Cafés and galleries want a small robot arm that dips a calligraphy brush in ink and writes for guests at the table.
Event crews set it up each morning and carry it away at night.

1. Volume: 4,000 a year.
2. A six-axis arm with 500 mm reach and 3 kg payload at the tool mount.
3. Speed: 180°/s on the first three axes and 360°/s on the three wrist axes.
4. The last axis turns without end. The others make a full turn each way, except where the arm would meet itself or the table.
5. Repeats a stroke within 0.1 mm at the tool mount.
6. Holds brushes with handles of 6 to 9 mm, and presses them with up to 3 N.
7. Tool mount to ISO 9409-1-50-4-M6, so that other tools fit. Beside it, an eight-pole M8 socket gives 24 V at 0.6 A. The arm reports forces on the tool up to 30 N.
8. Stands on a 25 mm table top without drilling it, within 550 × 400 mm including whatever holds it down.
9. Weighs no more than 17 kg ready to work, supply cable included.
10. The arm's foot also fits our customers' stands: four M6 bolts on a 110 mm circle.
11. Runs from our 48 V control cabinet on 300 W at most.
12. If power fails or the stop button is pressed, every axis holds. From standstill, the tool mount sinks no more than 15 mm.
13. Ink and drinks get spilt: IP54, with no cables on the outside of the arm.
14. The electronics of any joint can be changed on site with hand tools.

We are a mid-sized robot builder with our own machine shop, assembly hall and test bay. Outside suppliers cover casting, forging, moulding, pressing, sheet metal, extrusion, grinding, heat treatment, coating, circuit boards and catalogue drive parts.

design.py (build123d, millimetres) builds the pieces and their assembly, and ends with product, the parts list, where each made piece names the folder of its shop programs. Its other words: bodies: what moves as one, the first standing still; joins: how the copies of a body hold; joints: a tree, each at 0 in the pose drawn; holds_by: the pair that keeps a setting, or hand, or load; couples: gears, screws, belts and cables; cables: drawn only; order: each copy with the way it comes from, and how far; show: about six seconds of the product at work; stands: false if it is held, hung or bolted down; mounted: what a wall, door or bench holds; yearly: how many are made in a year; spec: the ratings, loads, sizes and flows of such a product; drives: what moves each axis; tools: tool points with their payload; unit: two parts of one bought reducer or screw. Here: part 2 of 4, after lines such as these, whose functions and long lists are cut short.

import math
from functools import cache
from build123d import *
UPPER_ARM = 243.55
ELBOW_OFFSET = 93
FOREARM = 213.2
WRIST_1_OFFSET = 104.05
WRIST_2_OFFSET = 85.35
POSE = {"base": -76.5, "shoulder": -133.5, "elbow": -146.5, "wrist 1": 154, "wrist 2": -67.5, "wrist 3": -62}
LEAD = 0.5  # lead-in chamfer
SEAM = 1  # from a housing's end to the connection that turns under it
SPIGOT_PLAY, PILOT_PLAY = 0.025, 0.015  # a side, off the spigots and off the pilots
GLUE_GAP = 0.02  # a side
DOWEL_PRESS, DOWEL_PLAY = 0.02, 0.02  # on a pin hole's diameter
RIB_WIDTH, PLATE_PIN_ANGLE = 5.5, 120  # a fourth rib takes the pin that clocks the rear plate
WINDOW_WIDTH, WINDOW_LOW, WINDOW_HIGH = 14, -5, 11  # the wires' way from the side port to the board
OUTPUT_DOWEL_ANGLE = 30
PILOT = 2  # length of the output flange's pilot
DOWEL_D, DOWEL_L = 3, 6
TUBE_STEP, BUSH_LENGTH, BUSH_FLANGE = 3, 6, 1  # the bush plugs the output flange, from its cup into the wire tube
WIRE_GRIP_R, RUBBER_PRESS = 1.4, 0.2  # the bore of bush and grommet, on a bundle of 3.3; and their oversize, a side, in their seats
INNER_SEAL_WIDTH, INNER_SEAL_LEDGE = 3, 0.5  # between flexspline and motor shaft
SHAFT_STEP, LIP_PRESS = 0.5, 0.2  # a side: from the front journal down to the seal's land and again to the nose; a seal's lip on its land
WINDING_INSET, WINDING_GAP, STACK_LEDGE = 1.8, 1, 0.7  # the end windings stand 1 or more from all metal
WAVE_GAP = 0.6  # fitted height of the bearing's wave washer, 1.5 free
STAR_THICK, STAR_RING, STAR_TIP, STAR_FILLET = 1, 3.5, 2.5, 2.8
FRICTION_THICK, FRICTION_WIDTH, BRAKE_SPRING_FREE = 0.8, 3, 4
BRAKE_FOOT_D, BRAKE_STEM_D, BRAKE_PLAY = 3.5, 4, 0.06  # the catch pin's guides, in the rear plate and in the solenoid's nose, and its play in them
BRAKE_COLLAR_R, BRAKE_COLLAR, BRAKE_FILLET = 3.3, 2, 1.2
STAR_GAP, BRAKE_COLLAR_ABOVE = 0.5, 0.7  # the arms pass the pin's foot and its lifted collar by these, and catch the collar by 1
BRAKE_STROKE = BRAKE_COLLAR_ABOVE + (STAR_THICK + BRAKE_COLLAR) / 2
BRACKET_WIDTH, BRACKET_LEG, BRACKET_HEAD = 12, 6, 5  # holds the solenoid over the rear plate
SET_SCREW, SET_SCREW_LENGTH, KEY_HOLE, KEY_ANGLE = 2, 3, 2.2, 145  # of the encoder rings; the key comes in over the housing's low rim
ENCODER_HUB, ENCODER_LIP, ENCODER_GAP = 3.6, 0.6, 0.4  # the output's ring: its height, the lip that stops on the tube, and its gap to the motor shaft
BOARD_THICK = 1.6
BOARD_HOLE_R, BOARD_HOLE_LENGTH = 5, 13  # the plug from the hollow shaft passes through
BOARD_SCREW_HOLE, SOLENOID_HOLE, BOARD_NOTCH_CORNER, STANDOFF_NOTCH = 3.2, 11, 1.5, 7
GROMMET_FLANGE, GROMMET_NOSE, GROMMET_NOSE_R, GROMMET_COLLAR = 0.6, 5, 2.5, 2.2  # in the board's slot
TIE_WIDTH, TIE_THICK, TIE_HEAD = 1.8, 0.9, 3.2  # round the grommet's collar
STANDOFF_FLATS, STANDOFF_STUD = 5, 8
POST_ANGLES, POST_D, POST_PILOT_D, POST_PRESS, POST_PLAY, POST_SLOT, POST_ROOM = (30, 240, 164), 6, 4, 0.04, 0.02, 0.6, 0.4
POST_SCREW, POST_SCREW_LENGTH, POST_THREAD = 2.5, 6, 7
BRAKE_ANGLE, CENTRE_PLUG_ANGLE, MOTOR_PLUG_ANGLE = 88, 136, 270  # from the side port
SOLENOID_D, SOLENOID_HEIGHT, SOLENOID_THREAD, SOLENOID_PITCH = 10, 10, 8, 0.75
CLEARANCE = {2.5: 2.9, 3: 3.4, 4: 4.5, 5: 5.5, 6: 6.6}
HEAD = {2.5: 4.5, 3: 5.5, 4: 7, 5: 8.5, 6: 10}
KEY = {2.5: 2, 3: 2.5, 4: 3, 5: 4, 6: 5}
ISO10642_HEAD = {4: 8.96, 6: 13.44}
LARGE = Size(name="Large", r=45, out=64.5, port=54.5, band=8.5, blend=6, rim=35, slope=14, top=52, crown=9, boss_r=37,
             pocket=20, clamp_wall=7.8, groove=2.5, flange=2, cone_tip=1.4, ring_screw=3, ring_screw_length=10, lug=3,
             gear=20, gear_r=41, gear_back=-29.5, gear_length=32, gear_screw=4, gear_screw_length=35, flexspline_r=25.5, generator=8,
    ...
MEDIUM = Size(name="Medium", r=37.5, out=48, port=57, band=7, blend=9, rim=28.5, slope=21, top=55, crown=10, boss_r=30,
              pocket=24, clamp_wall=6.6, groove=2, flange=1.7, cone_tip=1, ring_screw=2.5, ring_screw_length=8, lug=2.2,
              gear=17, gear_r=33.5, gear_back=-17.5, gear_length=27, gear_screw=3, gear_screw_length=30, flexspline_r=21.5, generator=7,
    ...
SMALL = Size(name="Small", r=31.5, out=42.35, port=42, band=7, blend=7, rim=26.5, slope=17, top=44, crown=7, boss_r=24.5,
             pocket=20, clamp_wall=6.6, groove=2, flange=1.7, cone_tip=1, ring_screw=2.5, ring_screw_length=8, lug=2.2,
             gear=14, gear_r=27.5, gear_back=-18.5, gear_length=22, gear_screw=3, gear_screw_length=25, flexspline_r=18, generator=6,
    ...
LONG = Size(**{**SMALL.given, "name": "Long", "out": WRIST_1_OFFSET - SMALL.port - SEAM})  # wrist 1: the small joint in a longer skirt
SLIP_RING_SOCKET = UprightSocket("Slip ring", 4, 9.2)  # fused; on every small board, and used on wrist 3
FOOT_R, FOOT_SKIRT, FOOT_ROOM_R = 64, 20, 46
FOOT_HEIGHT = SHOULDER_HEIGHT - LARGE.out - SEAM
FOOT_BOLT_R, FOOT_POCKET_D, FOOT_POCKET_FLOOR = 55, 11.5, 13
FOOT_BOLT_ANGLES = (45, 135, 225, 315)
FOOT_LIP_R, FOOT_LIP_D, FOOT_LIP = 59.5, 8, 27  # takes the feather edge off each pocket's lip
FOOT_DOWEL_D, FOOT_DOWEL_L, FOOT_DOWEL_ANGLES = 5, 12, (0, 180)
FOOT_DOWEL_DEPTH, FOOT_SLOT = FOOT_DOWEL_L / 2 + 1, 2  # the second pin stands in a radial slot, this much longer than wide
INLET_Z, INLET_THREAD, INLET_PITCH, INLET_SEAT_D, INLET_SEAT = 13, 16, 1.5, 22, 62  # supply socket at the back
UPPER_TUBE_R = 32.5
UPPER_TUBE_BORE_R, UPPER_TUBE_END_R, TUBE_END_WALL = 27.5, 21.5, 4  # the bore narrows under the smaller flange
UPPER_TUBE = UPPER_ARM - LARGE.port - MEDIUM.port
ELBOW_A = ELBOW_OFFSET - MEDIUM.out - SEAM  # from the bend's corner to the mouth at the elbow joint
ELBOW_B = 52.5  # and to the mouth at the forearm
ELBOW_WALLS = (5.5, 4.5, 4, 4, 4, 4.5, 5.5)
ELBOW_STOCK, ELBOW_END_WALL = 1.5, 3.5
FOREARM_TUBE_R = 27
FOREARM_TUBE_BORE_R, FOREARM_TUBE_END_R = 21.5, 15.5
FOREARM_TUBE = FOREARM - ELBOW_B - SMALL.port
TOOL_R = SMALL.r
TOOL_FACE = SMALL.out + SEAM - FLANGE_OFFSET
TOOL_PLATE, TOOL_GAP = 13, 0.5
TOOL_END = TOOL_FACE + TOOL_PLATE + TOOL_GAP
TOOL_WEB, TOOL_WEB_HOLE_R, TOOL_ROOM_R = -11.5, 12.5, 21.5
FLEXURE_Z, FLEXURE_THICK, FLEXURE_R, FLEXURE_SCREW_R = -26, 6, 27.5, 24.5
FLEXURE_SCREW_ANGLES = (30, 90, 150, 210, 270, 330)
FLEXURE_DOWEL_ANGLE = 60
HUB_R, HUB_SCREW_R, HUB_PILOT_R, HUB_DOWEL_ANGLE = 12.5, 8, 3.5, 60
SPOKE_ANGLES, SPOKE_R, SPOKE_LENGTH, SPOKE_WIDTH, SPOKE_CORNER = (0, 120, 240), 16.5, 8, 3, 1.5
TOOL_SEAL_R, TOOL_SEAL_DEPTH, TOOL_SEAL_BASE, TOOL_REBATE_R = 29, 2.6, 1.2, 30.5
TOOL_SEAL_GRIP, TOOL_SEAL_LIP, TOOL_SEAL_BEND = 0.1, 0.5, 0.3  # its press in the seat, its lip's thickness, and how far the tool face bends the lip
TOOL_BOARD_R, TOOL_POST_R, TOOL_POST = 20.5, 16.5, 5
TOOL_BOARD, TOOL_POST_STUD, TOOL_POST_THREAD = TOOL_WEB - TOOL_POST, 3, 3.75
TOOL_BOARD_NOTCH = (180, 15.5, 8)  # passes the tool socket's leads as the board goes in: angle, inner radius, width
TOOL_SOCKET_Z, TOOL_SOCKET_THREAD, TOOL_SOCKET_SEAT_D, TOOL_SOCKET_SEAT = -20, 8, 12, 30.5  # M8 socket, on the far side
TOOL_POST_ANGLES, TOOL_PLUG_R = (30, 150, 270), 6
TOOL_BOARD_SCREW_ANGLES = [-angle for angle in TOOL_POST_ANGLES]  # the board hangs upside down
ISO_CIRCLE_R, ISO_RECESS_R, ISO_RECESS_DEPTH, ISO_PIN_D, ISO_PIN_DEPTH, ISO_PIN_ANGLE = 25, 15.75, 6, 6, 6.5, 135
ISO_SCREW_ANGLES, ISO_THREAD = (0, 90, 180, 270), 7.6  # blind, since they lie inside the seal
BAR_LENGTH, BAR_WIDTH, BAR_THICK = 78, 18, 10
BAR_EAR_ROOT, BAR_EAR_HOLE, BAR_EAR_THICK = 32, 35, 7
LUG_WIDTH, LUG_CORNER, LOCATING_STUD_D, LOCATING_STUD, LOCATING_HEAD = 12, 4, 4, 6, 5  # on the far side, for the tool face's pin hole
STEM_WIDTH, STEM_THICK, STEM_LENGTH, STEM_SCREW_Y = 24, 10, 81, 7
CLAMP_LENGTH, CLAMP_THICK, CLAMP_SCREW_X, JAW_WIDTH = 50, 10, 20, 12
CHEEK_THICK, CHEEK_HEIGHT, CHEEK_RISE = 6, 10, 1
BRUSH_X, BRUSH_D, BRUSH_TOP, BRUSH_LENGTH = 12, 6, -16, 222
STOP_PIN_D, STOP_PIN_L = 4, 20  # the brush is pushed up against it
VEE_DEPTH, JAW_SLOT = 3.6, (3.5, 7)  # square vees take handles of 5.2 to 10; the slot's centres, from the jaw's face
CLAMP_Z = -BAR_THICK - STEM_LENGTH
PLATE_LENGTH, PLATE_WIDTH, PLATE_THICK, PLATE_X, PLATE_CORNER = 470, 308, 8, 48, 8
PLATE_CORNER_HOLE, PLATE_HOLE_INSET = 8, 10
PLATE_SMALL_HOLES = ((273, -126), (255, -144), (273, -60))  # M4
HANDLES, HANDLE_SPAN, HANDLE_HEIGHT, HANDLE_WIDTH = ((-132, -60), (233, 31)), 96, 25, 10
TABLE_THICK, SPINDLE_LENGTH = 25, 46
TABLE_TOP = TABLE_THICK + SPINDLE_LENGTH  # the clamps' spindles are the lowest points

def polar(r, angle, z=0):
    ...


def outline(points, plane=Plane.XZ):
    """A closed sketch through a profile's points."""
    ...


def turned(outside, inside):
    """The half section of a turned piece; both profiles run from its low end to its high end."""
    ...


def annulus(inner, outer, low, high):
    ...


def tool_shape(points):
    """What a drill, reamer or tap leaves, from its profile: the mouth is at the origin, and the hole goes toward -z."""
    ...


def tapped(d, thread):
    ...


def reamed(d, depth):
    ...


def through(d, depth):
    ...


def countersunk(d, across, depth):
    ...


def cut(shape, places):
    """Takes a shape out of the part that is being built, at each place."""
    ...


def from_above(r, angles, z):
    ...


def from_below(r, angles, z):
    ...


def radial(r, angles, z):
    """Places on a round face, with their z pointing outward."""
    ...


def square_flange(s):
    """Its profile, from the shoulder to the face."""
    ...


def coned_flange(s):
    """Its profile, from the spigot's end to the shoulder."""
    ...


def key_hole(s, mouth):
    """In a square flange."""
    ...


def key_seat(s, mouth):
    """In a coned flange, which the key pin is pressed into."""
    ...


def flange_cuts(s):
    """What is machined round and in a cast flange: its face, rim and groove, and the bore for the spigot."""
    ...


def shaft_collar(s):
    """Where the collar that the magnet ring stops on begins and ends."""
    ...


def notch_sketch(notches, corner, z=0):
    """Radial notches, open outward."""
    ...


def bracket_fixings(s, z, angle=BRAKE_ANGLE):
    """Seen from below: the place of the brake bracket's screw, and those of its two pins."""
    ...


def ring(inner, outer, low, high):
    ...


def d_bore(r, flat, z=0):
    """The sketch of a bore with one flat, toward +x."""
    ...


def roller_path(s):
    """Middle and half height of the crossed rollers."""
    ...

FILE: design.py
def make_gear_ring(s):
    """Circular spline and outer race."""
    (middle, half), race, spline = roller_path(s), s.output_r + 0.05, s.flexspline_r + 0.05
    roof, teeth = s.roof + 0.5, s.generator_low
    r = s.gear_r - PILOT_PLAY
    with BuildPart() as part:
        revolve(outline([(race, s.gear_front), (r, s.gear_front), (r, s.gear_back - LEAD), (r - LEAD, s.gear_back), (spline, s.gear_back), (spline, teeth),
                         (spline + 1, teeth), (spline + 1, roof), (race, roof), (race, middle + half), (race + half, middle), (race, middle - half)]), Axis.Z)
        cut(through(CLEARANCE[s.gear_screw], s.gear_length), from_above(s.boss_r, s.gear_angles, s.gear_back))
    return part.part


def gear_thread(s):
    return s.output_screw_length - s.flange_web + 1


def make_gear_output(s):
    """Inner race with its rollers, and the flexspline's cup, which reaches down into the race; the inner seal stops on a ledge in its boss."""
    (middle, half), lip, cup, ledge = roller_path(s), s.gear_back - 0.5, s.gear_face + gear_thread(s) + 1, s.roof - INNER_SEAL_LEDGE
    r, boss = s.flexspline_r, s.pilot_r + 3
    with BuildPart() as part:
        revolve(outline([(s.pilot_r + LEAD, s.gear_face), (s.output_r, s.gear_face), (s.output_r, middle - half), (s.output_r + half, middle), (s.output_r, middle + half),
                         (s.output_r, s.roof), (r + 0.5, s.roof), (r + 0.5, cup), (r, cup), (r, lip), (r - 0.6, lip), (r - 0.6, cup), (boss, cup), (boss, s.roof),
                         (s.pilot_r - 0.5, s.roof), (s.pilot_r - 0.5, ledge), (s.pilot_r, ledge), (s.pilot_r, s.gear_face + LEAD)]), Axis.Z)
        cut(through(s.output_screw, gear_thread(s)), from_below(s.output_circle_r, s.output_angles, s.gear_face))
        cut(through(DOWEL_D + DOWEL_PLAY, DOWEL_L / 2 + 0.5), from_below(s.output_circle_r, [OUTPUT_DOWEL_ANGLE], s.gear_face))
    return part.part


def make_wave_generator(s):
    """Hub, elliptical cam and thin ball bearing, drawn round"""
    with BuildPart() as part:
        revolve(annulus(0, s.flexspline_r - 0.65, s.generator_low, s.generator_high), Axis.Z)
        extrude(d_bore(s.nose_r, s.nose_flat, s.generator_low), amount=s.generator, mode=Mode.SUBTRACT)
        revolve(annulus(s.nose_r + 3.5, s.flexspline_r - 5, s.generator_low, s.generator_low + s.generator / 2), Axis.Z, mode=Mode.SUBTRACT)
    return part.part


def make_stator(s):
    """The lamination stack between its taped end windings."""
    bore, stack, winding, high = s.rotor_r + 0.4, s.stator_r - GLUE_GAP, s.stator_r - WINDING_INSET, s.stator_high - s.winding
    with BuildPart() as part:
        revolve(outline([(bore, s.stack_low), (bore + 0.6, s.stack_low), (bore + 0.6, s.stator_low, 0.5), (winding, s.stator_low, 0.5), (winding, s.stack_low), (stack, s.stack_low),
                         (stack, high), (winding, high), (winding, s.stator_high, 0.5), (bore + 0.6, s.stator_high, 0.5), (bore + 0.6, high), (bore, high)]), Axis.Z)
    return part.part


def make_rotor(s):
    return ring(s.rotor_bore_r, s.rotor_r, shaft_collar(s)[1], s.stator_high - 1.5)


def raceway(r, width, ball):
    return [(r, width / 2 - ball), (r - 0.7 * ball, width / 2, 0.8 * ball), (r, width / 2 + ball)]


def inner_ring(bore_r, race_r, width, ball):
    with BuildPart() as part:
        revolve(outline([(bore_r, 0), (race_r, 0), *raceway(race_r, width, ball), (race_r, width), (bore_r, width)]), Axis.Z)
    return part.part


def outer_ring(race_r, shield_r, r, width, ball):
    """With its balls and seals."""
    inner = race_r + 0.05
    with BuildPart() as part:
        revolve(outline([(inner, 0.3), (shield_r, 0.3), (shield_r, 0), (r, 0), (r, width), (shield_r, width),
                         (shield_r, width - 0.3), (inner, width - 0.3), *raceway(inner, width, ball)[::-1]]), Axis.Z)
    return part.part


def make_bearing_inner(s):
    return inner_ring(s.journal_r, s.race_r, s.bearing_width, 1)


def make_bearing_outer(s):
    return outer_ring(s.race_r, s.bearing_r - 2.2, s.bearing_r, s.bearing_width, 1)


def make_tube_bearing_inner(s):
    return inner_ring(s.tube_r, s.tube_r + 0.6, s.tube_bearing_width, 0.5)


def make_tube_bearing_outer(s):
    return outer_ring(s.tube_r + 0.6, s.tube_bearing_r - 0.6, s.tube_bearing_r, s.tube_bearing_width, 0.5)


def lip_seal(shaft_r, r, width):
    """Its lip and its open side, which faces the grease, are at z = 0."""
    lip, wall = shaft_r - LIP_PRESS, (r - shaft_r) / 3
    with BuildPart() as part:
        revolve(outline([(r, 0), (r, width), (shaft_r + 0.4, width), (lip, 0.8), (lip, 0.4), (shaft_r + 0.8 * wall, 0.4),
                         (shaft_r + 1.4 * wall, width - 1), (r - wall, width - 1), (r - wall, 0)]), Axis.Z)
    return part.part


def make_shaft_seal(s):
    return lip_seal(s.seal_land_r, s.seal_r, s.seal_width)


def make_inner_seal(s):
    """Closes the gear's grease room toward the motor shaft's bore."""
    return lip_seal(s.land_r, s.pilot_r, INNER_SEAL_WIDTH)


def make_wire_bush(s):
    """Rubber, drawn as moulded: pressed into the output flange, it grips the wires at the lower end of their twist."""
    r, low, high = s.tube_bore_r + RUBBER_PRESS, s.web - BUSH_FLANGE, s.web - BUSH_FLANGE + BUSH_LENGTH
    with BuildPart() as part:
        revolve(outline([(r + 2, s.web), (r, s.web), (r, high - 1), (r - 0.4, high), (WIRE_GRIP_R, high, 0.8), (WIRE_GRIP_R, low, 0.8), (r + 2, low)]), Axis.Z)
    return part.part


def make_wire_grommet():
    """Drawn as moulded. It opens at its slit to go round the wires; the board's slot shuts it, and a cable tie squeezes its collar onto them.
    Its nose keeps them off the wire tube's turning mouth."""
    top = BOARD_THICK + GROMMET_FLANGE
    with BuildPart() as part:
        for low, high, more in ((-GROMMET_FLANGE, 0, GROMMET_FLANGE), (0, BOARD_THICK, RUBBER_PRESS), (BOARD_THICK, top, GROMMET_FLANGE)):
            with BuildSketch(Plane.XY.offset(low)):
                SlotOverall(BOARD_HOLE_LENGTH + 2 * more, 2 * (BOARD_HOLE_R + more), rotation=90)
            extrude(amount=high - low)
        revolve(annulus(0, GROMMET_NOSE_R, -GROMMET_NOSE, top + GROMMET_COLLAR), Axis.Z)
        revolve(annulus(0, WIRE_GRIP_R, -GROMMET_NOSE, top + GROMMET_COLLAR), Axis.Z, mode=Mode.SUBTRACT)
        Box(0.2, BOARD_HOLE_LENGTH, 2 * GROMMET_NOSE, align=(Align.CENTER, Align.MAX, Align.CENTER), mode=Mode.SUBTRACT)
    return part.part


def make_cable_tie():
    """Drawn tight and cut off; its head lies toward +x."""
    inner = GROMMET_NOSE_R - RUBBER_PRESS
    with BuildPart() as part:
        revolve(annulus(inner, inner + TIE_THICK, 0, TIE_WIDTH), Axis.Z)
        with Locations((GROMMET_NOSE_R, 0, 0)):
            Box(TIE_HEAD, TIE_HEAD, TIE_WIDTH + 1, align=(Align.MIN, Align.CENTER, Align.MIN))
    return part.part


def make_window_grommet():
    """Lines the window between a housing's side port and its motor room."""
    height = WINDOW_HIGH - WINDOW_LOW
    with BuildPart() as part:
        for more, length in ((2, 1), (0, -4)):
            with BuildSketch():
                RectangleRounded(height + more, WINDOW_WIDTH + more, 3 + more / 2)
                RectangleRounded(height - 2, WINDOW_WIDTH - 2, 2, mode=Mode.SUBTRACT)
            extrude(amount=length)
    return part.part


def make_wave_washer(s):
    """Preloads both motor bearings, and holds the shaft against the wave generator's thrust; drawn flat at its fitted height"""
    return ring(s.bearing_r - 2, s.bearing_r - 0.1, 0, WAVE_GAP)


def make_friction_washer(s):
    """Steel, keyed to the shaft by its flat, with a bonded lining toward the star."""
    with BuildPart() as part:
        revolve(annulus(0, s.tail_r + FRICTION_WIDTH, 0, FRICTION_THICK), Axis.Z)
        extrude(d_bore(s.tail_r + 0.05, s.tail_flat + 0.03), amount=FRICTION_THICK, mode=Mode.SUBTRACT)
    return part.part


def make_brake_spring(s):
    """A nested wave spring on the rear bearing's inner ring, which the clip holds at half its free height; its four turns of strip are drawn flat"""
    inner, fitted, strip, turns = s.journal_r + 0.1, s.brake - s.brake_spring, 0.25, 4
    with BuildPart() as part:
        revolve(annulus(inner, inner + strip, 0, fitted), Axis.Z)
        for k in range(turns):
            low = k * (fitted - strip) / (turns - 1)
            revolve(annulus(inner, s.race_r, low, low + strip), Axis.Z)
    return part.part


def make_circlip(s, nose=False):
    groove, shaft = (s.nose_groove_r, s.nose_r) if nose else (s.groove_r, s.tail_r)
    with BuildPart() as part:
        revolve(annulus(groove, shaft + 1.8, 0, s.clip_thick), Axis.Z, 320)
    return part.part


def make_motor_encoder(s):
    """A reflective code track on a hub that stops on the clip, with a set screw on the shaft's flat. The output's ring turns inside it, and takes its key through the rim."""
    hub, disc, inner, rim = s.tail_r + SET_SCREW_LENGTH, s.shaft_high - 1.2, s.output_ring_r + 0.5, s.motor_ring_r
    with BuildPart() as part:
        revolve(outline([(0, s.clip_top), (hub, s.clip_top), (hub, disc), (rim, disc), (rim, s.code_face), (inner, s.code_face), (inner, s.shaft_high), (0, s.shaft_high)]), Axis.Z)
        extrude(d_bore(s.tail_r, s.tail_flat, s.clip_top), amount=s.shaft_high - s.clip_top, mode=Mode.SUBTRACT)
        cut(through(SET_SCREW, hub), radial(hub, [0], s.motor_set_screw))
        cut(through(KEY_HOLE, rim), radial(rim, (0, 180), s.output_set_screw))
    return part.part


def make_output_encoder(s):
    """A magnet track on a hub with a set screw; its rounded lip stops on the wire tube's end."""
    low, r = s.encoders - ENCODER_HUB, s.output_ring_r
    with BuildPart() as part:
        revolve(outline([(s.tube_r, low), (r, low), (r, s.encoders), (s.tube_bore_r, s.encoders, 0.5), (s.tube_bore_r, s.tube_high), (s.tube_r, s.tube_high)]), Axis.Z)
        cut(through(SET_SCREW, r), radial(r, [0], s.output_set_screw))
    return part.part


ARMATURE_R, ARMATURE_LOW, ARMATURE, SOLENOID_GUIDE, SOLENOID_FLATS = 2.8, 3, 3.5, 2, 8


def make_solenoid():
    """z = 0 on the bracket, which its steel nose is screwed into. The top of the nose guides the pin, and the armature's room ends its stroke both ways."""
    r, guide, room, low, high = SOLENOID_D / 2, BRAKE_STEM_D / 2, ARMATURE_R + 0.1, ARMATURE_LOW - BRAKE_STROKE, ARMATURE_LOW + ARMATURE
    with BuildPart() as part:
        revolve(outline([(guide + 0.3, -BRACKET_HEAD), *shank(SOLENOID_THREAD, BRACKET_HEAD)[1:], (SOLENOID_THREAD / 2, 0), (r, 0), (r, SOLENOID_HEIGHT, 0.5), (0, SOLENOID_HEIGHT),
                         (0, high), (room, high), (room, low), (guide, low), (guide, -SOLENOID_GUIDE), (guide + 0.3, -SOLENOID_GUIDE)]), Axis.Z)
        with PolarLocations(SOLENOID_FLATS / 2, 2), Locations((0, 0, SOLENOID_HEIGHT)):
            Box(r, SOLENOID_D, 3, align=(Align.MIN, Align.CENTER, Align.MAX), mode=Mode.SUBTRACT)
    return part.part


def make_brake_pin(s):
    """42CrMo4, quenched and tempered to 48 HRC, and drawn pulled up; without current its spring drops the collar between the arms and its foot deep into the rear plate.
    Stopped from full speed, the star puts up to 850 MPa on the collar's fillets, notch included, against a yield of 1350."""
    foot, stem = (BRAKE_FOOT_D - BRAKE_PLAY) / 2, (BRAKE_STEM_D - BRAKE_PLAY) / 2
    low, collar = s.rear_bearing + BRAKE_STROKE - s.bracket_top, s.star + STAR_THICK + BRAKE_COLLAR_ABOVE - s.bracket_top
    with BuildPart() as part:
        revolve(outline([(0, low), (foot - 0.3, low), (foot, low + 0.3), (foot, collar, BRAKE_FILLET), (BRAKE_COLLAR_R, collar), (BRAKE_COLLAR_R, collar + BRAKE_COLLAR),
                         (stem, collar + BRAKE_COLLAR, BRAKE_FILLET), (stem, ARMATURE_LOW), (ARMATURE_R, ARMATURE_LOW), (ARMATURE_R, ARMATURE_LOW + ARMATURE),
                         (0, ARMATURE_LOW + ARMATURE)]), Axis.Z)
    return part.part


def plug_width(family, ways):
    return (ways - 1) * family.pitch + 2 * family.ends


def make_socket(family, ways, laid=False):
    """The mouth looks along +z, and the pins stand in a row along y; a slot in one wall takes the plug's key."""
    high = family.socket + (family.laid - family.mated) * laid
    with BuildPart() as part:
        Box(family.depth, plug_width(family, ways), high, align=(Align.CENTER, Align.CENTER, Align.MIN))
        with Locations((0, 0, high)):
            Box(family.depth - 2 * family.wall, plug_width(family, ways) - 1.2, family.socket - 1.5, align=(Align.CENTER, Align.CENTER, Align.MAX), mode=Mode.SUBTRACT)
            Box(family.depth, 1.3, family.socket - 1.5, align=(Align.MIN, Align.CENTER, Align.MAX), mode=Mode.SUBTRACT)
    return part.part


def make_plug(family, ways, laid=False):
    with BuildPart() as part:
        with BuildSketch(Plane.XY.offset(1.5 + (family.laid - family.mated) * laid)):
            Rectangle(family.depth - 2 * family.wall - 0.1, plug_width(family, ways) - 1.3)
            Rectangle(family.depth / 2, 1.2, align=(Align.MIN, Align.CENTER))
        extrude(amount=family.mated - 1.5)
    return part.part


# ================================================================ fasteners
def drive_recess(across, depth, z, lobes=False):
    """A hexagon socket or a six-lobe recess in the head that is being built."""
    with BuildSketch(Plane.XY.offset(z), mode=Mode.PRIVATE) as recess:
        if lobes:
            Polygon(*[polar(across / 2 * (1, 0.72)[k % 2], 30 * k) for k in range(12)], align=None)
        else:
            RegularPolygon(across / 2, 6, major_radius=False)
    extrude(recess.sketch, amount=-depth, mode=Mode.SUBTRACT)


def shank(d, length):
    return [(0, -length), (0.4 * d, -length), (d / 2, 0.1 * d - length)]


def make_cap_screw(d, length):
    with BuildPart() as part:
        revolve(outline([*shank(d, length), (d / 2, 0), (HEAD[d] / 2, 0), (HEAD[d] / 2, 0.9 * d), (HEAD[d] / 2 - 0.1 * d, d), (0, d)]), Axis.Z)
        drive_recess(KEY[d], 0.55 * d, d)
    return part.part


def make_countersunk_screw(d, length, head):
    with BuildPart() as part:
        revolve(outline([*shank(d, length), (d / 2, (d - head) / 2), (head / 2, 0), (0, 0)]), Axis.Z)
        drive_recess(0.65 * d, 0.35 * d, 0)
    return part.part


def make_board_screw():
    """A six-lobe pan head, T8, on a captive washer."""
    with BuildPart() as part:
        revolve(outline([*shank(POST_SCREW, POST_SCREW_LENGTH), (POST_SCREW / 2, 0), (POST_D / 2, 0), (POST_D / 2, 0.5), (2.5, 0.5), (2.5, 2.6, 1), (0, 2.6)]), Axis.Z)
        drive_recess(2.4, 1, 2.6, lobes=True)
    return part.part


def make_pan_screw(length):
    """ISO 14583 M3, T10."""
    with BuildPart() as part:
        revolve(outline([*shank(3, length), (1.5, 0), (2.8, 0), (2.8, 2.4, 1.2), (0, 2.4)]), Axis.Z)
        drive_recess(2.8, 1.2, 2.4, lobes=True)
    return part.part


def make_set_screw():
    with BuildPart() as part:
        revolve(outline([*shank(SET_SCREW, SET_SCREW_LENGTH), (SET_SCREW / 2, 0), (0, 0)]), Axis.Z)
        drive_recess(0.9, 1.2, 0)
    return part.part


def make_dowel(d, length):
    with BuildPart() as part:
        Cylinder(d / 2, length, align=(Align.CENTER, Align.CENTER, Align.MIN))
        chamfer(part.edges().filter_by(GeomType.CIRCLE), 0.1 * d)
    return part.part


def make_standoff(length, stud):
    """M3, male below and female above."""
    with BuildPart() as part:
        with BuildSketch():
            RegularPolygon(STANDOFF_FLATS / 2, 6, major_radius=False, rotation=30)
        extrude(amount=length)
        revolve(outline([*shank(3, stud), (1.5, 0), (0, 0)]), Axis.Z)
        cut(through(3, standoff_thread(length)), [Pos(0, 0, length)])
    return part.part


def standoff_thread(length):
    return min(7, length - 1)


# ================================================================ foot, tubes, elbow piece
def foot_profile():
    s, seat, face = LARGE, FOOT_HEIGHT - LARGE.band, FOOT_HEIGHT + LARGE.face
    outside = [(FOOT_R - LEAD, 0), (FOOT_R, LEAD), (FOOT_R, FOOT_SKIRT, 30), (s.neck_r, seat), *((r, FOOT_HEIGHT + z) for r, z in square_flange(s))]
    inside = [(FOOT_ROOM_R + LEAD, 0), (FOOT_ROOM_R, LEAD), (FOOT_ROOM_R, 45), (s.neck_r - 6, seat - 8), (s.bore_r, seat - 5),
              (s.bore_r, face - LEAD), (s.bore_r + LEAD, face)]
    return outside, inside


FOOT_MOUTH = Pos(0, 0, FOOT_HEIGHT) * Rot(0, 0, 90)
INLET = radial(INLET_SEAT, [90], INLET_Z)[0]
INLET_LENGTH = INLET_SEAT - FOOT_ROOM_R + 1
INLET_HEADER = INLET * Pos(0, 0, -INLET_LENGTH) * Rot(180, 0, 0)  # on the supply socket's pins, and narrow enough to pass its hole


def foot_slot():
    with BuildSketch() as slot:
        with Locations(Rot(0, 0, FOOT_DOWEL_ANGLES[1]) * Pos(FOOT_BOLT_R, 0)):
            SlotCenterToCenter(FOOT_SLOT, FOOT_DOWEL_D + DOWEL_PLAY)
    return slot.sketch


def make_foot():
    with BuildPart() as part:
        revolve(turned(*foot_profile()), Axis.Z)
        # four M6 bolts on a circle of 110, and two pins
        cut(through(CLEARANCE[6], FOOT_POCKET_FLOOR), from_above(FOOT_BOLT_R, FOOT_BOLT_ANGLES, FOOT_POCKET_FLOOR))
        cut(through(FOOT_POCKET_D, FOOT_HEIGHT), from_below(FOOT_BOLT_R, FOOT_BOLT_ANGLES, FOOT_POCKET_FLOOR))
        cut(through(FOOT_LIP_D, FOOT_HEIGHT), from_below(FOOT_LIP_R, FOOT_BOLT_ANGLES, FOOT_LIP))
        cut(reamed(FOOT_DOWEL_D + DOWEL_PLAY, FOOT_DOWEL_DEPTH), from_below(FOOT_BOLT_R, FOOT_DOWEL_ANGLES[:1], 0))
        extrude(foot_slot(), amount=FOOT_DOWEL_DEPTH, mode=Mode.SUBTRACT)
        cut(tool_shape([(INLET_SEAT_D / 2, 3), (INLET_SEAT_D / 2, 0), (INLET_THREAD / 2, 0), (INLET_THREAD / 2, -INLET_LENGTH)]), [INLET])
        key_hole(LARGE, FOOT_MOUTH)
    return part.part


def tube_outside(low, high, r, length, flare):
    """A waisted tube between two coned flanges: its shoulders are at z = 0 and z = length."""
    return [*coned_flange(low), (low.neck_r, 0), (low.neck_r, flare, 2), (r, flare + low.neck_r - r, 5), (r, length - flare - high.neck_r + r, 5),
            (high.neck_r, length - flare, 2), (high.neck_r, length), *((radius, length - z) for radius, z in coned_flange(high)[::-1])]


def upper_tube_profile():
    outside, step = tube_outside(LARGE, MEDIUM, UPPER_TUBE_R, UPPER_TUBE, 3), UPPER_TUBE - TUBE_END_WALL
    return outside, [(UPPER_TUBE_BORE_R, outside[0][1]), (UPPER_TUBE_BORE_R, step - 2), (UPPER_TUBE_END_R, step), (UPPER_TUBE_END_R, outside[-1][1])]


def forearm_tube_profile():
    outside, low, high = tube_outside(SMALL, SMALL, FOREARM_TUBE_R, FOREARM_TUBE, 3), TUBE_END_WALL, FOREARM_TUBE - TUBE_END_WALL
    end, bore = FOREARM_TUBE_END_R, FOREARM_TUBE_BORE_R
    return outside, [(end, outside[0][1]), (end, low), (bore, low), (bore, high), (end, high), (end, outside[-1][1])]


# The mouths of each tube's connections
UPPER_TUBE_MOUTHS = ((LARGE, Pos(0, 0, 0)), (MEDIUM, Pos(0, 0, UPPER_TUBE) * Rot(180, 0, 0)))
FOREARM_TUBE_MOUTHS = ((SMALL, Pos(0, 0, 0)), (SMALL, Pos(0, 0, FOREARM_TUBE) * Rot(0, 180, 0)))


def tube(profile, mouths):
    with BuildPart() as part:
        revolve(turned(*profile), Axis.Z)
        for size, mouth in mouths:
            key_seat(size, mouth)
    return part.part


def make_upper_tube():
    return tube(upper_tube_profile(), UPPER_TUBE_MOUTHS)


def make_forearm_tube():
    return tube(forearm_tube_profile(), FOREARM_TUBE_MOUTHS)


ELBOW_MOUTHS = ((MEDIUM, Pos(0, 0, ELBOW_A)), (SMALL, Pos(ELBOW_B, 0, 0) * Rot(0, 90, 0)))


@cache
def elbow_bend(hollow=False):
    """A quarter turn that narrows from the elbow joint to the forearm."""
    a, b, last = ELBOW_A - MEDIUM.band, ELBOW_B - SMALL.band, len(ELBOW_WALLS) - 1
    sections = []
    for k, wall in enumerate(ELBOW_WALLS):
        turn = k * math.pi / 2 / last
        plane = Plane((b * (1 - math.cos(turn)), 0, a * (1 - math.sin(turn))), x_dir=(math.cos(turn), 0, math.sin(turn)), z_dir=(math.sin(turn), 0, -math.cos(turn)))
        sections.append(Wire.make_circle(MEDIUM.neck_r + (SMALL.neck_r - MEDIUM.neck_r) * k / last - wall * hollow, plane))
    return Solid.make_loft(sections)


@cache
def elbow_solid():
    """The casting's outside, with stock on both flanges."""
    with BuildPart() as part:
        add(elbow_bend())
        add([mouth * ring(0, size.flange_r + ELBOW_STOCK, -size.band, size.face + ELBOW_STOCK) for size, mouth in ELBOW_MOUTHS])
    return part.part


@cache
def elbow_core():
    """It narrows behind each shoulder, to leave a wall under the flange."""
    with BuildPart() as part:
        add(elbow_bend(hollow=True))
        for size, mouth in ELBOW_MOUTHS:
            add(mouth * ring(0, size.neck_r, -size.band - ELBOW_END_WALL, -size.band), mode=Mode.SUBTRACT)
            add(mouth * ring(0, size.bore_r - 1, -size.band - ELBOW_END_WALL - 1, size.face + ELBOW_STOCK))
    return part.part


def make_elbow_piece():
    with BuildPart() as part:
        add(elbow_solid())
        add(elbow_core(), mode=Mode.SUBTRACT)
        for size, mouth in ELBOW_MOUTHS:
            cut(flange_cuts(size), [mouth])
            key_hole(size, mouth)
    return part.part


# ================================================================ tool flange
TOOL_SOCKET = radial(TOOL_SOCKET_SEAT, [180], TOOL_SOCKET_Z)[0]
FLEXURE_SCREW_LENGTH, FLEXURE_THREAD = 12, 7
FLEXURE_DOWELS = from_above(FLEXURE_SCREW_R, [FLEXURE_DOWEL_ANGLE], FLEXURE_Z) + from_above(HUB_SCREW_R, [HUB_DOWEL_ANGLE], FLEXURE_Z)


def tool_body_profile():
    s, seat = SMALL, TOOL_END + TOOL_SEAL_DEPTH
    rebate = seat - TOOL_SEAL_BASE + 0.2
    outside = [(TOOL_R - 0.3, TOOL_END), (TOOL_R, TOOL_END + 0.3), (TOOL_R, -s.band - LEAD), (s.neck_r, -s.band), *square_flange(s)]
    inside = [(TOOL_REBATE_R, TOOL_END), (TOOL_REBATE_R, rebate), (TOOL_SEAL_R + 0.3, rebate), (TOOL_SEAL_R, rebate + 0.3), (TOOL_SEAL_R, seat),
              (FLEXURE_R + 0.3, seat), (FLEXURE_R, seat + 0.3), (FLEXURE_R, FLEXURE_Z), (TOOL_ROOM_R, FLEXURE_Z), (TOOL_ROOM_R, TOOL_WEB),
              (TOOL_WEB_HOLE_R, TOOL_WEB), (TOOL_WEB_HOLE_R, s.ledge), (s.bore_r, s.ledge), (s.bore_r, s.face - LEAD), (s.bore_r + LEAD, s.face)]
    return outside, inside


def make_tool_body():
    with BuildPart() as part:
        revolve(turned(*tool_body_profile()), Axis.Z)
        cut(tapped(3, FLEXURE_THREAD), from_below(FLEXURE_SCREW_R, FLEXURE_SCREW_ANGLES, FLEXURE_Z))
        cut(reamed(DOWEL_D + DOWEL_PLAY, DOWEL_L / 2 + 0.5), from_below(FLEXURE_SCREW_R, [FLEXURE_DOWEL_ANGLE], FLEXURE_Z))
        cut(tapped(3, TOOL_POST_THREAD), from_below(TOOL_POST_R, TOOL_POST_ANGLES, TOOL_WEB))
        cut(tool_shape([(TOOL_SOCKET_SEAT_D / 2, 2), (TOOL_SOCKET_SEAT_D / 2, 0), (TOOL_SOCKET_THREAD / 2, 0), (TOOL_SOCKET_THREAD / 2, TOOL_ROOM_R - TOOL_SOCKET_SEAT - 1)]), [TOOL_SOCKET])
        key_hole(SMALL, Pos(0, 0, 0))
    return part.part


def flexure_profile():
    r, low = FLEXURE_R - SPIGOT_PLAY, FLEXURE_Z - FLEXURE_THICK
    return [(r, low), (r, FLEXURE_Z - 0.3), (r - 0.3, FLEXURE_Z)], [(HUB_PILOT_R + 0.3, low), (HUB_PILOT_R, low + 0.3), (HUB_PILOT_R, FLEXURE_Z)]


def flexure_windows():
    with BuildSketch(Plane.XY.offset(FLEXURE_Z)) as windows:
        Circle(SPOKE_R + SPOKE_LENGTH / 2)
        Circle(SPOKE_R - SPOKE_LENGTH / 2, mode=Mode.SUBTRACT)
        with PolarLocations(SPOKE_R, len(SPOKE_ANGLES)):
            Rectangle(2 * SPOKE_LENGTH, SPOKE_WIDTH, mode=Mode.SUBTRACT)
        fillet([corner for corner in windows.vertices() if min(abs(Vector(corner).dot(polar(1, angle + 90))) for angle in SPOKE_ANGLES) < SPOKE_WIDTH
                and max(Vector(corner).dot(polar(1, angle)) for angle in SPOKE_ANGLES) > SPOKE_R - SPOKE_LENGTH / 2 - 0.5], SPOKE_CORNER)
    return windows.sketch

def make_sensor_flexure():
    """What acts on the tool passes through its three gauged spokes: 30 N strains their roots by 30 microstrain"""
    with BuildPart() as part:
        revolve(turned(*flexure_profile()), Axis.Z)
        extrude(flexure_windows(), amount=-FLEXURE_THICK, mode=Mode.SUBTRACT)
        cut(through(CLEARANCE[3], FLEXURE_THICK), from_above(FLEXURE_SCREW_R, FLEXURE_SCREW_ANGLES, FLEXURE_Z))
        cut(through(4, FLEXURE_THICK), from_above(HUB_SCREW_R, SPOKE_ANGLES, FLEXURE_Z))
        cut(through(DOWEL_D - DOWEL_PRESS, FLEXURE_THICK), FLEXURE_DOWELS)
    return part.part


def tool_face_profile():
    back, hub, pilot = TOOL_FACE + TOOL_PLATE, FLEXURE_Z - FLEXURE_THICK, HUB_PILOT_R - PILOT_PLAY
    outside = [(TOOL_R - LEAD, TOOL_FACE), (TOOL_R, TOOL_FACE + LEAD), (TOOL_R, back - 0.3), (TOOL_R - 0.3, back), (HUB_R - 0.5, back), (HUB_R - 0.5, hub),
               (pilot, hub), (pilot, hub + PILOT - 0.3), (pilot - 0.3, hub + PILOT)]
    inside = [(ISO_RECESS_R + LEAD, TOOL_FACE), (ISO_RECESS_R, TOOL_FACE + LEAD), (ISO_RECESS_R, TOOL_FACE + ISO_RECESS_DEPTH), (0, TOOL_FACE + ISO_RECESS_DEPTH), (0, hub + PILOT)]
    return outside, inside


def make_tool_face():
    """ISO 9409-1-50-4-M6."""
    with BuildPart() as part:
        revolve(turned(*tool_face_profile()), Axis.Z)
        cut(tapped(6, ISO_THREAD), from_below(ISO_CIRCLE_R, ISO_SCREW_ANGLES, TOOL_FACE))
        cut(reamed(ISO_PIN_D, ISO_PIN_DEPTH), from_below(ISO_CIRCLE_R, [ISO_PIN_ANGLE], TOOL_FACE))
        cut(countersunk(CLEARANCE[4], ISO10642_HEAD[4], TOOL_PLATE), from_below(HUB_SCREW_R, SPOKE_ANGLES, TOOL_FACE + ISO_RECESS_DEPTH))
        cut(reamed(DOWEL_D + DOWEL_PLAY, DOWEL_L / 2 + 0.5), from_above(HUB_SCREW_R, [HUB_DOWEL_ANGLE], FLEXURE_Z - FLEXURE_THICK))
    return part.part


def make_tool_board():
    with BuildPart() as part:
        with BuildSketch():
            Circle(TOOL_BOARD_R)
            add(notch_sketch([TOOL_BOARD_NOTCH], BOARD_NOTCH_CORNER), mode=Mode.SUBTRACT)
            with Locations(from_above(TOOL_POST_R, TOOL_BOARD_SCREW_ANGLES, 0)):
                Circle(BOARD_SCREW_HOLE / 2, mode=Mode.SUBTRACT)
        extrude(amount=BOARD_THICK)
    return part.part


def tool_seal_profile():
    """Its outside and its inside, each from the lip's tip to the seat."""
    seat, tip, inner, outer = TOOL_END + TOOL_SEAL_DEPTH, TOOL_END - TOOL_GAP - TOOL_SEAL_BEND, FLEXURE_R + 0.3, TOOL_SEAL_R + TOOL_SEAL_GRIP
    root, lean = seat - TOOL_SEAL_BASE, math.radians(35)
    wide, reach = TOOL_SEAL_LIP / math.cos(lean), (root - tip) * math.tan(lean)
    return [(inner + reach + wide, tip), (inner + wide, root), (outer, root), (outer, seat)], [(inner + reach, tip), (inner, root), (inner, seat)]


def make_tool_seal():
    """Silicone of 40 Shore A, drawn as moulded. Its slack lip lies on the tool face's back with under 0.5 N, and so leaves the load to the spokes"""
    with BuildPart() as part:
        revolve(turned(*tool_seal_profile()), Axis.Z)
    return part.part


def make_strain_gauge():
    """Two full bridges on one foil: the grids at its ends lie on the spoke's roots, and read its bending along the axis and across it."""
    with BuildPart() as part:
        Box(SPOKE_LENGTH, SPOKE_WIDTH - 0.2, 0.3, align=(Align.CENTER, Align.CENTER, Align.MIN))
    return part.part


def make_panel_socket(thread, length, poles):
    """A keyed round socket with a hexagon collar, screwed in from outside."""
    with BuildPart() as part:
        revolve(annulus(0, thread / 2, -length, thread), Axis.Z)
        with BuildSketch():
            RegularPolygon(0.58 * thread, 6, major_radius=False)
        extrude(amount=2.5)
        with BuildSketch(Plane.XY.offset(thread)):
            Circle(0.36 * thread)
            with PolarLocations(0.22 * thread, poles):
                Circle(0.04 * thread, mode=Mode.SUBTRACT)
            with Locations((-0.36 * thread, 0)):
                Circle(0.06 * thread, mode=Mode.SUBTRACT)
        extrude(amount=-thread / 2, mode=Mode.SUBTRACT)
    return part.part


SLIP_RING_LENGTH, SLIP_RING_R, SLIP_RING_FLANGE_R, SLIP_RING_FLANGE = 12, 2.75, 4.5, 0.5


def make_slip_ring_case():
    """Hangs in the wire tube of wrist 3 by its flange, and comes out with the output's encoder ring"""
    top, low = SMALL.encoders, SMALL.encoders - SLIP_RING_LENGTH
    with BuildPart() as part:
        revolve(outline([(1.55, low), (SLIP_RING_R, low), (SLIP_RING_R, top), (SLIP_RING_FLANGE_R, top),
                         (SLIP_RING_FLANGE_R, top + SLIP_RING_FLANGE), (1.55, top + SLIP_RING_FLANGE)]), Axis.Z)
    return part.part


def make_slip_ring_core():
    """Its torque arm lies in the board's slot, which keeps it still and lifts off it"""
    s, neck = SMALL, SMALL.encoders + SLIP_RING_FLANGE + 0.05
    with BuildPart() as part:
        revolve(outline([(0, s.encoders - SLIP_RING_LENGTH + 1), (1.5, s.encoders - SLIP_RING_LENGTH + 1), (1.5, neck), (SLIP_RING_R, neck),
                         (SLIP_RING_R, s.board_top + 3), (0, s.board_top + 3)]), Axis.Z)
        with BuildSketch(Plane.XY.offset(s.board)):
            SlotOverall(BOARD_HOLE_LENGTH - 0.2, 2 * BOARD_HOLE_R - 0.2, rotation=90)
        extrude(amount=BOARD_THICK)
    return part.part


# ================================================================ brush holder
STEM_THREAD = 11
STEM_SCREWS = [(0, -STEM_SCREW_Y), (0, STEM_SCREW_Y)]
STEM_HOLES = [Pos(x, y, z) * Rot(turn, 0, 0) for z, turn in ((STEM_LENGTH, 0), (0, 180)) for x, y in STEM_SCREWS]


LOCATING_PIN = Rot(0, 0, ISO_PIN_ANGLE) * Pos(ISO_CIRCLE_R, 0)
STOP_PIN = Pos(STEM_THICK / 2, 0, BRUSH_TOP + STOP_PIN_D / 2 - CLAMP_Z) * Rot(0, 90, 0)  # where it leaves the stem


def cross_bar_outline():
    pin = LOCATING_PIN.position
    with BuildSketch() as sketch:
        Rectangle(BAR_WIDTH, BAR_LENGTH)
        with Locations((pin.X / 2, pin.Y)):
            SlotCenterToCenter(-pin.X, LUG_WIDTH)
        fillet([corner for corner in sketch.vertices() if abs(corner.X + BAR_WIDTH / 2) < 0.01 and abs(corner.Y - pin.Y) < LUG_WIDTH], LUG_CORNER)
    return sketch.sketch


def make_cross_bar():
    with BuildPart() as part:
        extrude(cross_bar_outline(), amount=-BAR_THICK)
        cut(through(LOCATING_STUD_D - DOWEL_PRESS, BAR_THICK), [LOCATING_PIN])
        with BuildSketch():  # centres it in the tool face's recess
            Circle(ISO_RECESS_R - PILOT_PLAY)
            Rectangle(BAR_WIDTH, BAR_LENGTH, mode=Mode.INTERSECT)
        extrude(amount=PILOT)
        with PolarLocations(BAR_EAR_ROOT, 2, start_angle=90), Locations((0, 0, -BAR_EAR_THICK)):
            Box(BAR_LENGTH, BAR_WIDTH, BAR_THICK, align=(Align.MIN, Align.CENTER, Align.MAX), mode=Mode.SUBTRACT)
        cut(countersunk(CLEARANCE[6], ISO10642_HEAD[6], BAR_THICK), from_below(ISO_CIRCLE_R, (90, 270), -BAR_THICK))
        cut(countersunk(CLEARANCE[4], ISO10642_HEAD[4], BAR_THICK + PILOT), [Pos(x, y, PILOT) for x, y in STEM_SCREWS])
        cut(through(4, BAR_THICK), from_above(BAR_EAR_HOLE, (90, 270), 0))
    return part.part


def make_locating_pin():
    """Relieved along x, so that it only sets the holder's angle; ISO 9409-1 pin hole, 6 H7."""
    with BuildPart() as part:
        with BuildSketch():
            Circle(ISO_PIN_D / 2 - 0.005)
            Polygon((2.2, 0), (0, 4.2), (-2.2, 0), (0, -4.2), align=None, mode=Mode.INTERSECT)
        extrude(amount=LOCATING_HEAD)
        revolve(outline([(ISO_PIN_D / 2, LOCATING_HEAD - 1.5), (ISO_PIN_D / 2, LOCATING_HEAD), (ISO_PIN_D / 2 - 0.5, LOCATING_HEAD)]), Axis.Z, mode=Mode.SUBTRACT)
        revolve(outline([*shank(LOCATING_STUD_D, LOCATING_STUD), (LOCATING_STUD_D / 2, 0), (0, 0)]), Axis.Z)
    return part.part


def make_stem():
    with BuildPart() as part:
        Box(STEM_THICK, STEM_WIDTH, STEM_LENGTH, align=(Align.CENTER, Align.CENTER, Align.MIN))
        cut(tapped(4, STEM_THREAD), STEM_HOLES)
        cut(through(STOP_PIN_D - DOWEL_PRESS, STEM_THICK), [STOP_PIN])
    return part.part


def cross_screw_places(y):
    return [Pos(x, y, -CLAMP_THICK / 2) * Rot(90, 0, 0) for x in (-CLAMP_SCREW_X, CLAMP_SCREW_X)]


def jaw_slot():
    with BuildSketch() as slot:
        with Locations((0, sum(JAW_SLOT) / 2)):
            SlotCenterToCenter(JAW_SLOT[1] - JAW_SLOT[0], CLEARANCE[4], rotation=90)
    return slot.sketch


def make_brush_clamp():
    """One of two jaws, with its face at y = 0. The cheek screws draw them onto the brush."""
    with BuildPart() as part:
        with BuildSketch():
            Rectangle(CLAMP_LENGTH, JAW_WIDTH, align=(Align.CENTER, Align.MIN))
            Polygon((BRUSH_X - VEE_DEPTH, 0), (BRUSH_X + VEE_DEPTH, 0), (BRUSH_X, VEE_DEPTH), align=None, mode=Mode.SUBTRACT)
            add(jaw_slot(), mode=Mode.SUBTRACT)
        extrude(amount=-CLAMP_THICK)
        cut(through(CLEARANCE[4], JAW_WIDTH), cross_screw_places(0))
    return part.part


def cheek(hole):
    with BuildPart() as part:
        with Locations((0, 0, CHEEK_RISE)):
            Box(CLAMP_LENGTH, CHEEK_THICK, CHEEK_HEIGHT, align=(Align.CENTER, Align.MIN, Align.MAX))
        cut(through(hole, CHEEK_THICK), cross_screw_places(0))
    return part.part


def make_plain_cheek():
    return cheek(CLEARANCE[4])


def make_tapped_cheek():
    return cheek(4)


def make_brush():
    r, tip = BRUSH_D / 2, -BRUSH_LENGTH
    with BuildPart() as part:
        revolve(outline([(0, tip), (0.4, tip), (4.8, tip + 22, 40), (4.2, tip + 38), (5, tip + 38), (5, tip + 52), (3.8, tip + 58), (3.8, -92), (r, -89), (r, 0), (0, 0)]), Axis.Z)
    return part.part


# ================================================================ plate
HANDLE_SCREWS = [(x, y + way * HANDLE_SPAN / 2) for x, y in HANDLES for way in (-1, 1)]
PLATE_CORNER_HOLES = [(PLATE_X + a * (PLATE_LENGTH / 2 - PLATE_HOLE_INSET), b * (PLATE_WIDTH / 2 - PLATE_HOLE_INSET)) for a in (-1, 1) for b in (-1, 1)]
HANDLE_THREAD = 10


def make_plate():
    with BuildPart() as part:
        with BuildSketch():
            with Locations((PLATE_X, 0)):
                RectangleRounded(PLATE_LENGTH, PLATE_WIDTH, PLATE_CORNER)
            with Locations(PLATE_CORNER_HOLES):
                Circle(PLATE_CORNER_HOLE / 2, mode=Mode.SUBTRACT)
        extrude(amount=PLATE_THICK)
        cut(through(6, PLATE_THICK), from_above(FOOT_BOLT_R, FOOT_BOLT_ANGLES, PLATE_THICK))
        cut(through(FOOT_DOWEL_D - DOWEL_PRESS, PLATE_THICK), from_above(FOOT_BOLT_R, FOOT_DOWEL_ANGLES, PLATE_THICK))
        cut(through(4, PLATE_THICK), [Pos(x, y, PLATE_THICK) for x, y in PLATE_SMALL_HOLES])
        cut(countersunk(CLEARANCE[4], ISO10642_HEAD[4], PLATE_THICK), [Pos(x, y, 0) * Rot(180, 0, 0) for x, y in HANDLE_SCREWS])
    return part.part


def make_handle():
    with BuildPart() as part:
        with BuildSketch():
            SlotCenterToCenter(HANDLE_SPAN + 2, HANDLE_WIDTH, rotation=90)
        extrude(amount=HANDLE_HEIGHT)
        with BuildSketch(Plane.YZ):
            RectangleRounded(HANDLE_SPAN - HANDLE_WIDTH, 2 * (HANDLE_HEIGHT - 5), 4)
        extrude(amount=HANDLE_WIDTH, both=True, mode=Mode.SUBTRACT)
        cut(through(4, HANDLE_THREAD), from_below(HANDLE_SPAN / 2, (90, 270), 0))
    return part.part


CLAMP_ARM = -PLATE_THICK - TABLE_THICK - 12  # top of the table clamp's lower arm, from its pad


def make_table_clamp():
    """A cast G-clamp, with a rib along the inside of its bow; its pad's middle is the origin, and its back passes behind the plate."""
    low, rib = CLAMP_ARM - 14, 4
    throat = [(-10, CLAMP_ARM), (60, CLAMP_ARM, 6), (60, 23, 10), (34, 19, 16), (13, 3)]  # below the plate
    with BuildPart() as part:
        extrude(outline([(-12, 3), (22, 31, 40), (52, 43, 22), (76, 30, 16), (76, low, 16), (-10, low), *throat], Plane.YZ), amount=5, both=True)
        fillet([edge for edge in part.edges() if abs(abs(edge.center().X) - 5) < 0.01], 2)
        extrude(outline([(13 - 1.5 * rib, 3), (34 - rib / 2, 19 + rib, 16 + rib), (60 + rib, 24 + rib, 10 + rib), (60 + rib, CLAMP_ARM - rib, 6 + rib),
                         (-10, CLAMP_ARM - rib), *throat], Plane.YZ), amount=8, both=True)
        fillet([edge for edge in part.edges() if abs(abs(edge.center().X) - 8) < 0.01], 1)
        with BuildSketch():
            RectangleRounded(22, 30, 2)
        extrude(amount=6, taper=8)
        with Locations((0, 0, low)):
            Cylinder(9, 14, align=(Align.CENTER, Align.CENTER, Align.MIN))
            Cylinder(5, 14, align=(Align.CENTER, Align.CENTER, Align.MIN), mode=Mode.SUBTRACT)
    return part.part


def make_clamp_spindle():
    """With its swivel pad, which bears under the table, and its bar"""
    top = -PLATE_THICK - TABLE_THICK
    with BuildPart() as part:
        revolve(outline([(0, top - SPINDLE_LENGTH), (7, top - SPINDLE_LENGTH), (7, top - 34), (5, top - 34), (5, top - 6), (10, top - 3), (10, top), (0, top)]), Axis.Z)
        with Locations(Pos(0, 0, top - 40) * Rot(90, 0, 0)):
            Cylinder(2.5, 60)
    return part.part


# ================================================================ where the links stand
def next_joint(mouth, s, angle):
    """A joint whose output flange sits in this mouth."""
    return mouth * Pos(0, 0, s.out + SEAM) * Rot(0, 0, angle)


TABLE = Pos(0, 0, TABLE_TOP)
FOOT = TABLE * Pos(0, 0, PLATE_THICK)
BASE = next_joint(FOOT * FOOT_MOUTH, LARGE, POSE["base"] - 90)
SHOULDER = next_joint(BASE * LARGE.port_mouth, LARGE, POSE["shoulder"])
ELBOW = SHOULDER * Pos(UPPER_ARM, 0, 0) * Rot(0, 0, 180)
BEND = ELBOW * Pos(0, 0, -ELBOW_OFFSET) * Rot(0, 0, POSE["elbow"])
WRIST_1 = BEND * Pos(FOREARM, 0, 0) * Rot(0, 180, 0)
WRIST_2 = WRIST_1 * Pos(0, 0, -WRIST_1_OFFSET) * Rot(0, 0, POSE["wrist 1"]) * Rot(0, -90, 0)
WRIST_3 = WRIST_2 * Pos(0, 0, -WRIST_2_OFFSET) * Rot(0, 0, POSE["wrist 2"]) * Rot(0, -90, 0)
TOOL = WRIST_3 * SMALL.output_mouth * Rot(0, 0, POSE["wrist 3"])
HOLDER = TOOL * Pos(0, 0, TOOL_FACE)
BRUSH = HOLDER * Pos(BRUSH_X, 0, BRUSH_TOP)
LINKS = ("foot", "shoulder link", "upper arm", "forearm", "wrist 1 link", "wrist 2 link", "tool flange")


class Joint:
    """at: the housing's place; output: the same, turned with the output flange."""

    def __init__(self, name, shell, at, mouth, link, output_link, rated, peak, speed):
        self.name, self.shell, self.at, self.link, self.output_link = name, shell, at, link, output_link
        self.size = SMALL if shell is LONG else shell
        self.mouth, self.output, self.rotor = mouth, next_joint(mouth, shell, 0), name + " rotor"
        self.rated, self.peak, self.speed = rated, peak, speed


# Rated and peak torque, N m: the motor's, times the gear's ratio, less 30% of losses; then degrees a second.
# Cups of these lengths bear about 40, 27 and 7.7 N m on average, and 57, 37 and 19 at each start and stop
JOINTS = [Joint("base", LARGE, BASE, FOOT * FOOT_MOUTH, LINKS[1], LINKS[0], 38, 56, 180),
          Joint("shoulder", LARGE, SHOULDER, BASE * LARGE.port_mouth, LINKS[2], LINKS[1], 38, 56, 180),
          Joint("elbow", MEDIUM, ELBOW, BEND * ELBOW_MOUTHS[0][1], LINKS[2], LINKS[3], 21, 28, 180),
          Joint("wrist 1", LONG, WRIST_1, WRIST_2 * SMALL.port_mouth, LINKS[3], LINKS[4], 7.7, 12, 360),
          Joint("wrist 2", SMALL, WRIST_2, WRIST_3 * SMALL.port_mouth, LINKS[4], LINKS[5], 7.7, 12, 360),
          Joint("wrist 3", SMALL, WRIST_3, TOOL, LINKS[5], LINKS[6], 7.7, 12, 360)]
GEAR_RATIO = 100

# ================================================================ copies, joins and the order of assembly
PLACES, BODIES, JOINS, ORDER = {}, {link: [] for link in LINKS}, [], []
UP, DOWN = (0, 0, 1), (0, 0, -1)


def point(frame, spot=(0, 0, 0)):
    return [round(v, 3) for v in (frame * Pos(spot)).position]


def way(frame, along=UP):
    return [round(v, 6) for v in (frame * Pos(along)).position - frame.position]


def copy(piece, body, place):
    """Enters one more copy of a piece, and gives its name."""
    PLACES.setdefault(piece, []).append(place)
    BODIES.setdefault(body, []).append(f"{piece}-{len(PLACES[piece])}")
    return BODIES[body][-1]


def copies(piece, body, frame, places):
    return [copy(piece, body, frame * place) for place in places]


def put(names, frame=None, along=UP, travel=100):
    step = {"put": [names] if isinstance(names, str) else names}
    return step if frame is None else {**step, "from": way(frame, along), "travel": travel}


def socket_on(name, body, place, board):
    socket = copy(name + " socket", body, place)
    JOINS.append([socket, board, "solder"])
    return socket


def connector(name, body, place, board):
    """A socket and the plug in it."""
    return [socket_on(name, body, place, board), copy(name + " plug", body, place)]


def plug_in(socket, body, board):
    """A plug comes down before its socket's mouth, and is pushed in."""
    place = board * socket.place
    moves = [[round(length * v, 3) for v in along] for length, along in ((socket.family.socket - 1, way(place)), (40, way(board)))]
    return {"put": [copy(socket.name + " plug", body, place)], "path": moves}


def set_screw(body, frame, r, z):
    """With its tip at this radius."""
    place = frame * radial(r + SET_SCREW_LENGTH, [0], z)[0]
    return put(copy("Set screw", body, place), place, travel=50)


def bearing(name, inner_body, outer_body, place):
    return [copy(name + " inner ring", inner_body, place), copy(name + " outer ring", outer_body, place)]


def build_rear_plate(j):
    """With the board's posts, the pin that clocks it in the housing, and the brake bracket's two."""
    s, at = j.size, j.at
    plate, posts = copy(f"{s.name} rear plate", j.link, at), copies(f"{s.name} lower standoff", j.link, at, from_above(s.boss_r, POST_ANGLES, s.plate_top))
    clock = copy("Key pin", j.link, at * from_below(s.boss_r, [PLATE_PIN_ANGLE], s.plate_top)[0])
    pins = copies("Key pin", j.link, at, [place * Rot(180, 0, 0) for place in bracket_fixings(s, s.deck)[1]])
    JOINS.extend([part, plate, "press"] for part in (*posts, clock, *pins))
    return {"group": j.name + " rear plate", "steps": [put(plate), put([*posts, *pins], at), put(clock, at, DOWN)]}


def fit_brake_catch(j):
    s, at = j.size, j.at
    j.solenoid = [copy(f"{s.name} brake {part}", body, at * s.brake_pin * Pos(0, 0, s.bracket_top)) for part, body in (("solenoid", j.link), ("pin", j.name + " brake pin"))]
    return [put(copy(f"{s.name} brake bracket", j.link, at * Rot(0, 0, BRAKE_ANGLE)), at),
            put(copy("Bracket screw", j.link, at * bracket_fixings(s, s.deck)[0]), at, DOWN), put(j.solenoid, at)]


def build_rotor(j, shaft, spun):
    """The shaft with all that it carries, the rear plate and the whole brake; the brake's slip torque is checked on it before it goes in."""
    s, size, at = j.size, j.size.name, j.at
    j.magnets = copy(f"{size} rotor", j.rotor, at)
    rear = bearing(f"{size} bearing", j.rotor, j.link, at * Pos(0, 0, s.rear_bearing))
    top = bearing(f"{size} tube bearing", j.output_link, j.rotor, at * Pos(0, 0, s.tube_bearing_low))
    washers = copies(f"{size} friction washer", j.rotor, spun, [Pos(0, 0, s.brake), Pos(0, 0, s.star + STAR_THICK)])
    star = copy(f"{size} brake star", j.name + " brake", at * Rot(0, 0, BRAKE_ANGLE) * Pos(0, 0, s.star))
    clip = copy(f"{size} circlip", j.rotor, spun * Rot(0, 0, 20) * Pos(0, 0, s.clip))
    j.friction = [washers[0], star]
    JOINS.extend([[j.magnets, shaft, "glue"], [rear[0], shaft, "press"], [top[1], shaft, "press"], [clip, shaft, "snap"]])
    return {"group": j.rotor, "steps": [
        put(shaft), put(j.magnets, at), put(rear, at), put(top, at),
        put(copy(f"{size} wave washer", j.link, at * Pos(0, 0, s.rear_bearing + s.bearing_width)), at),
        build_rear_plate(j), put(f"@{j.name} rear plate", at),
        put(copy(f"{size} brake spring", j.rotor, at * Pos(0, 0, s.brake_spring)), at), put(washers[0], at), put(star, at), put(washers[1], at), put(clip, at),
        put(copy(f"{size} motor encoder ring", j.rotor, spun), at), set_screw(j.rotor, spun, s.tail_flat - PILOT_PLAY, s.motor_set_screw), *fit_brake_catch(j)]}


def build_board(j):
    """All its sockets are on top, where a finger reaches them with the cap off."""
    s, size, top = j.size, j.size.name, j.at * Pos(0, 0, j.size.board_top)
    board = copy(f"{size} drive board", j.link, j.at * Pos(0, 0, s.board))
    j.board, sockets = board, [s.port_socket, s.centre_socket, s.motor_socket, s.brake_socket] + [SLIP_RING_SOCKET] * (s is SMALL)
    return {"group": j.name + " board", "steps": [put(board), put([socket_on(socket.name, j.link, top * socket.place, board) for socket in sockets], j.at)]}
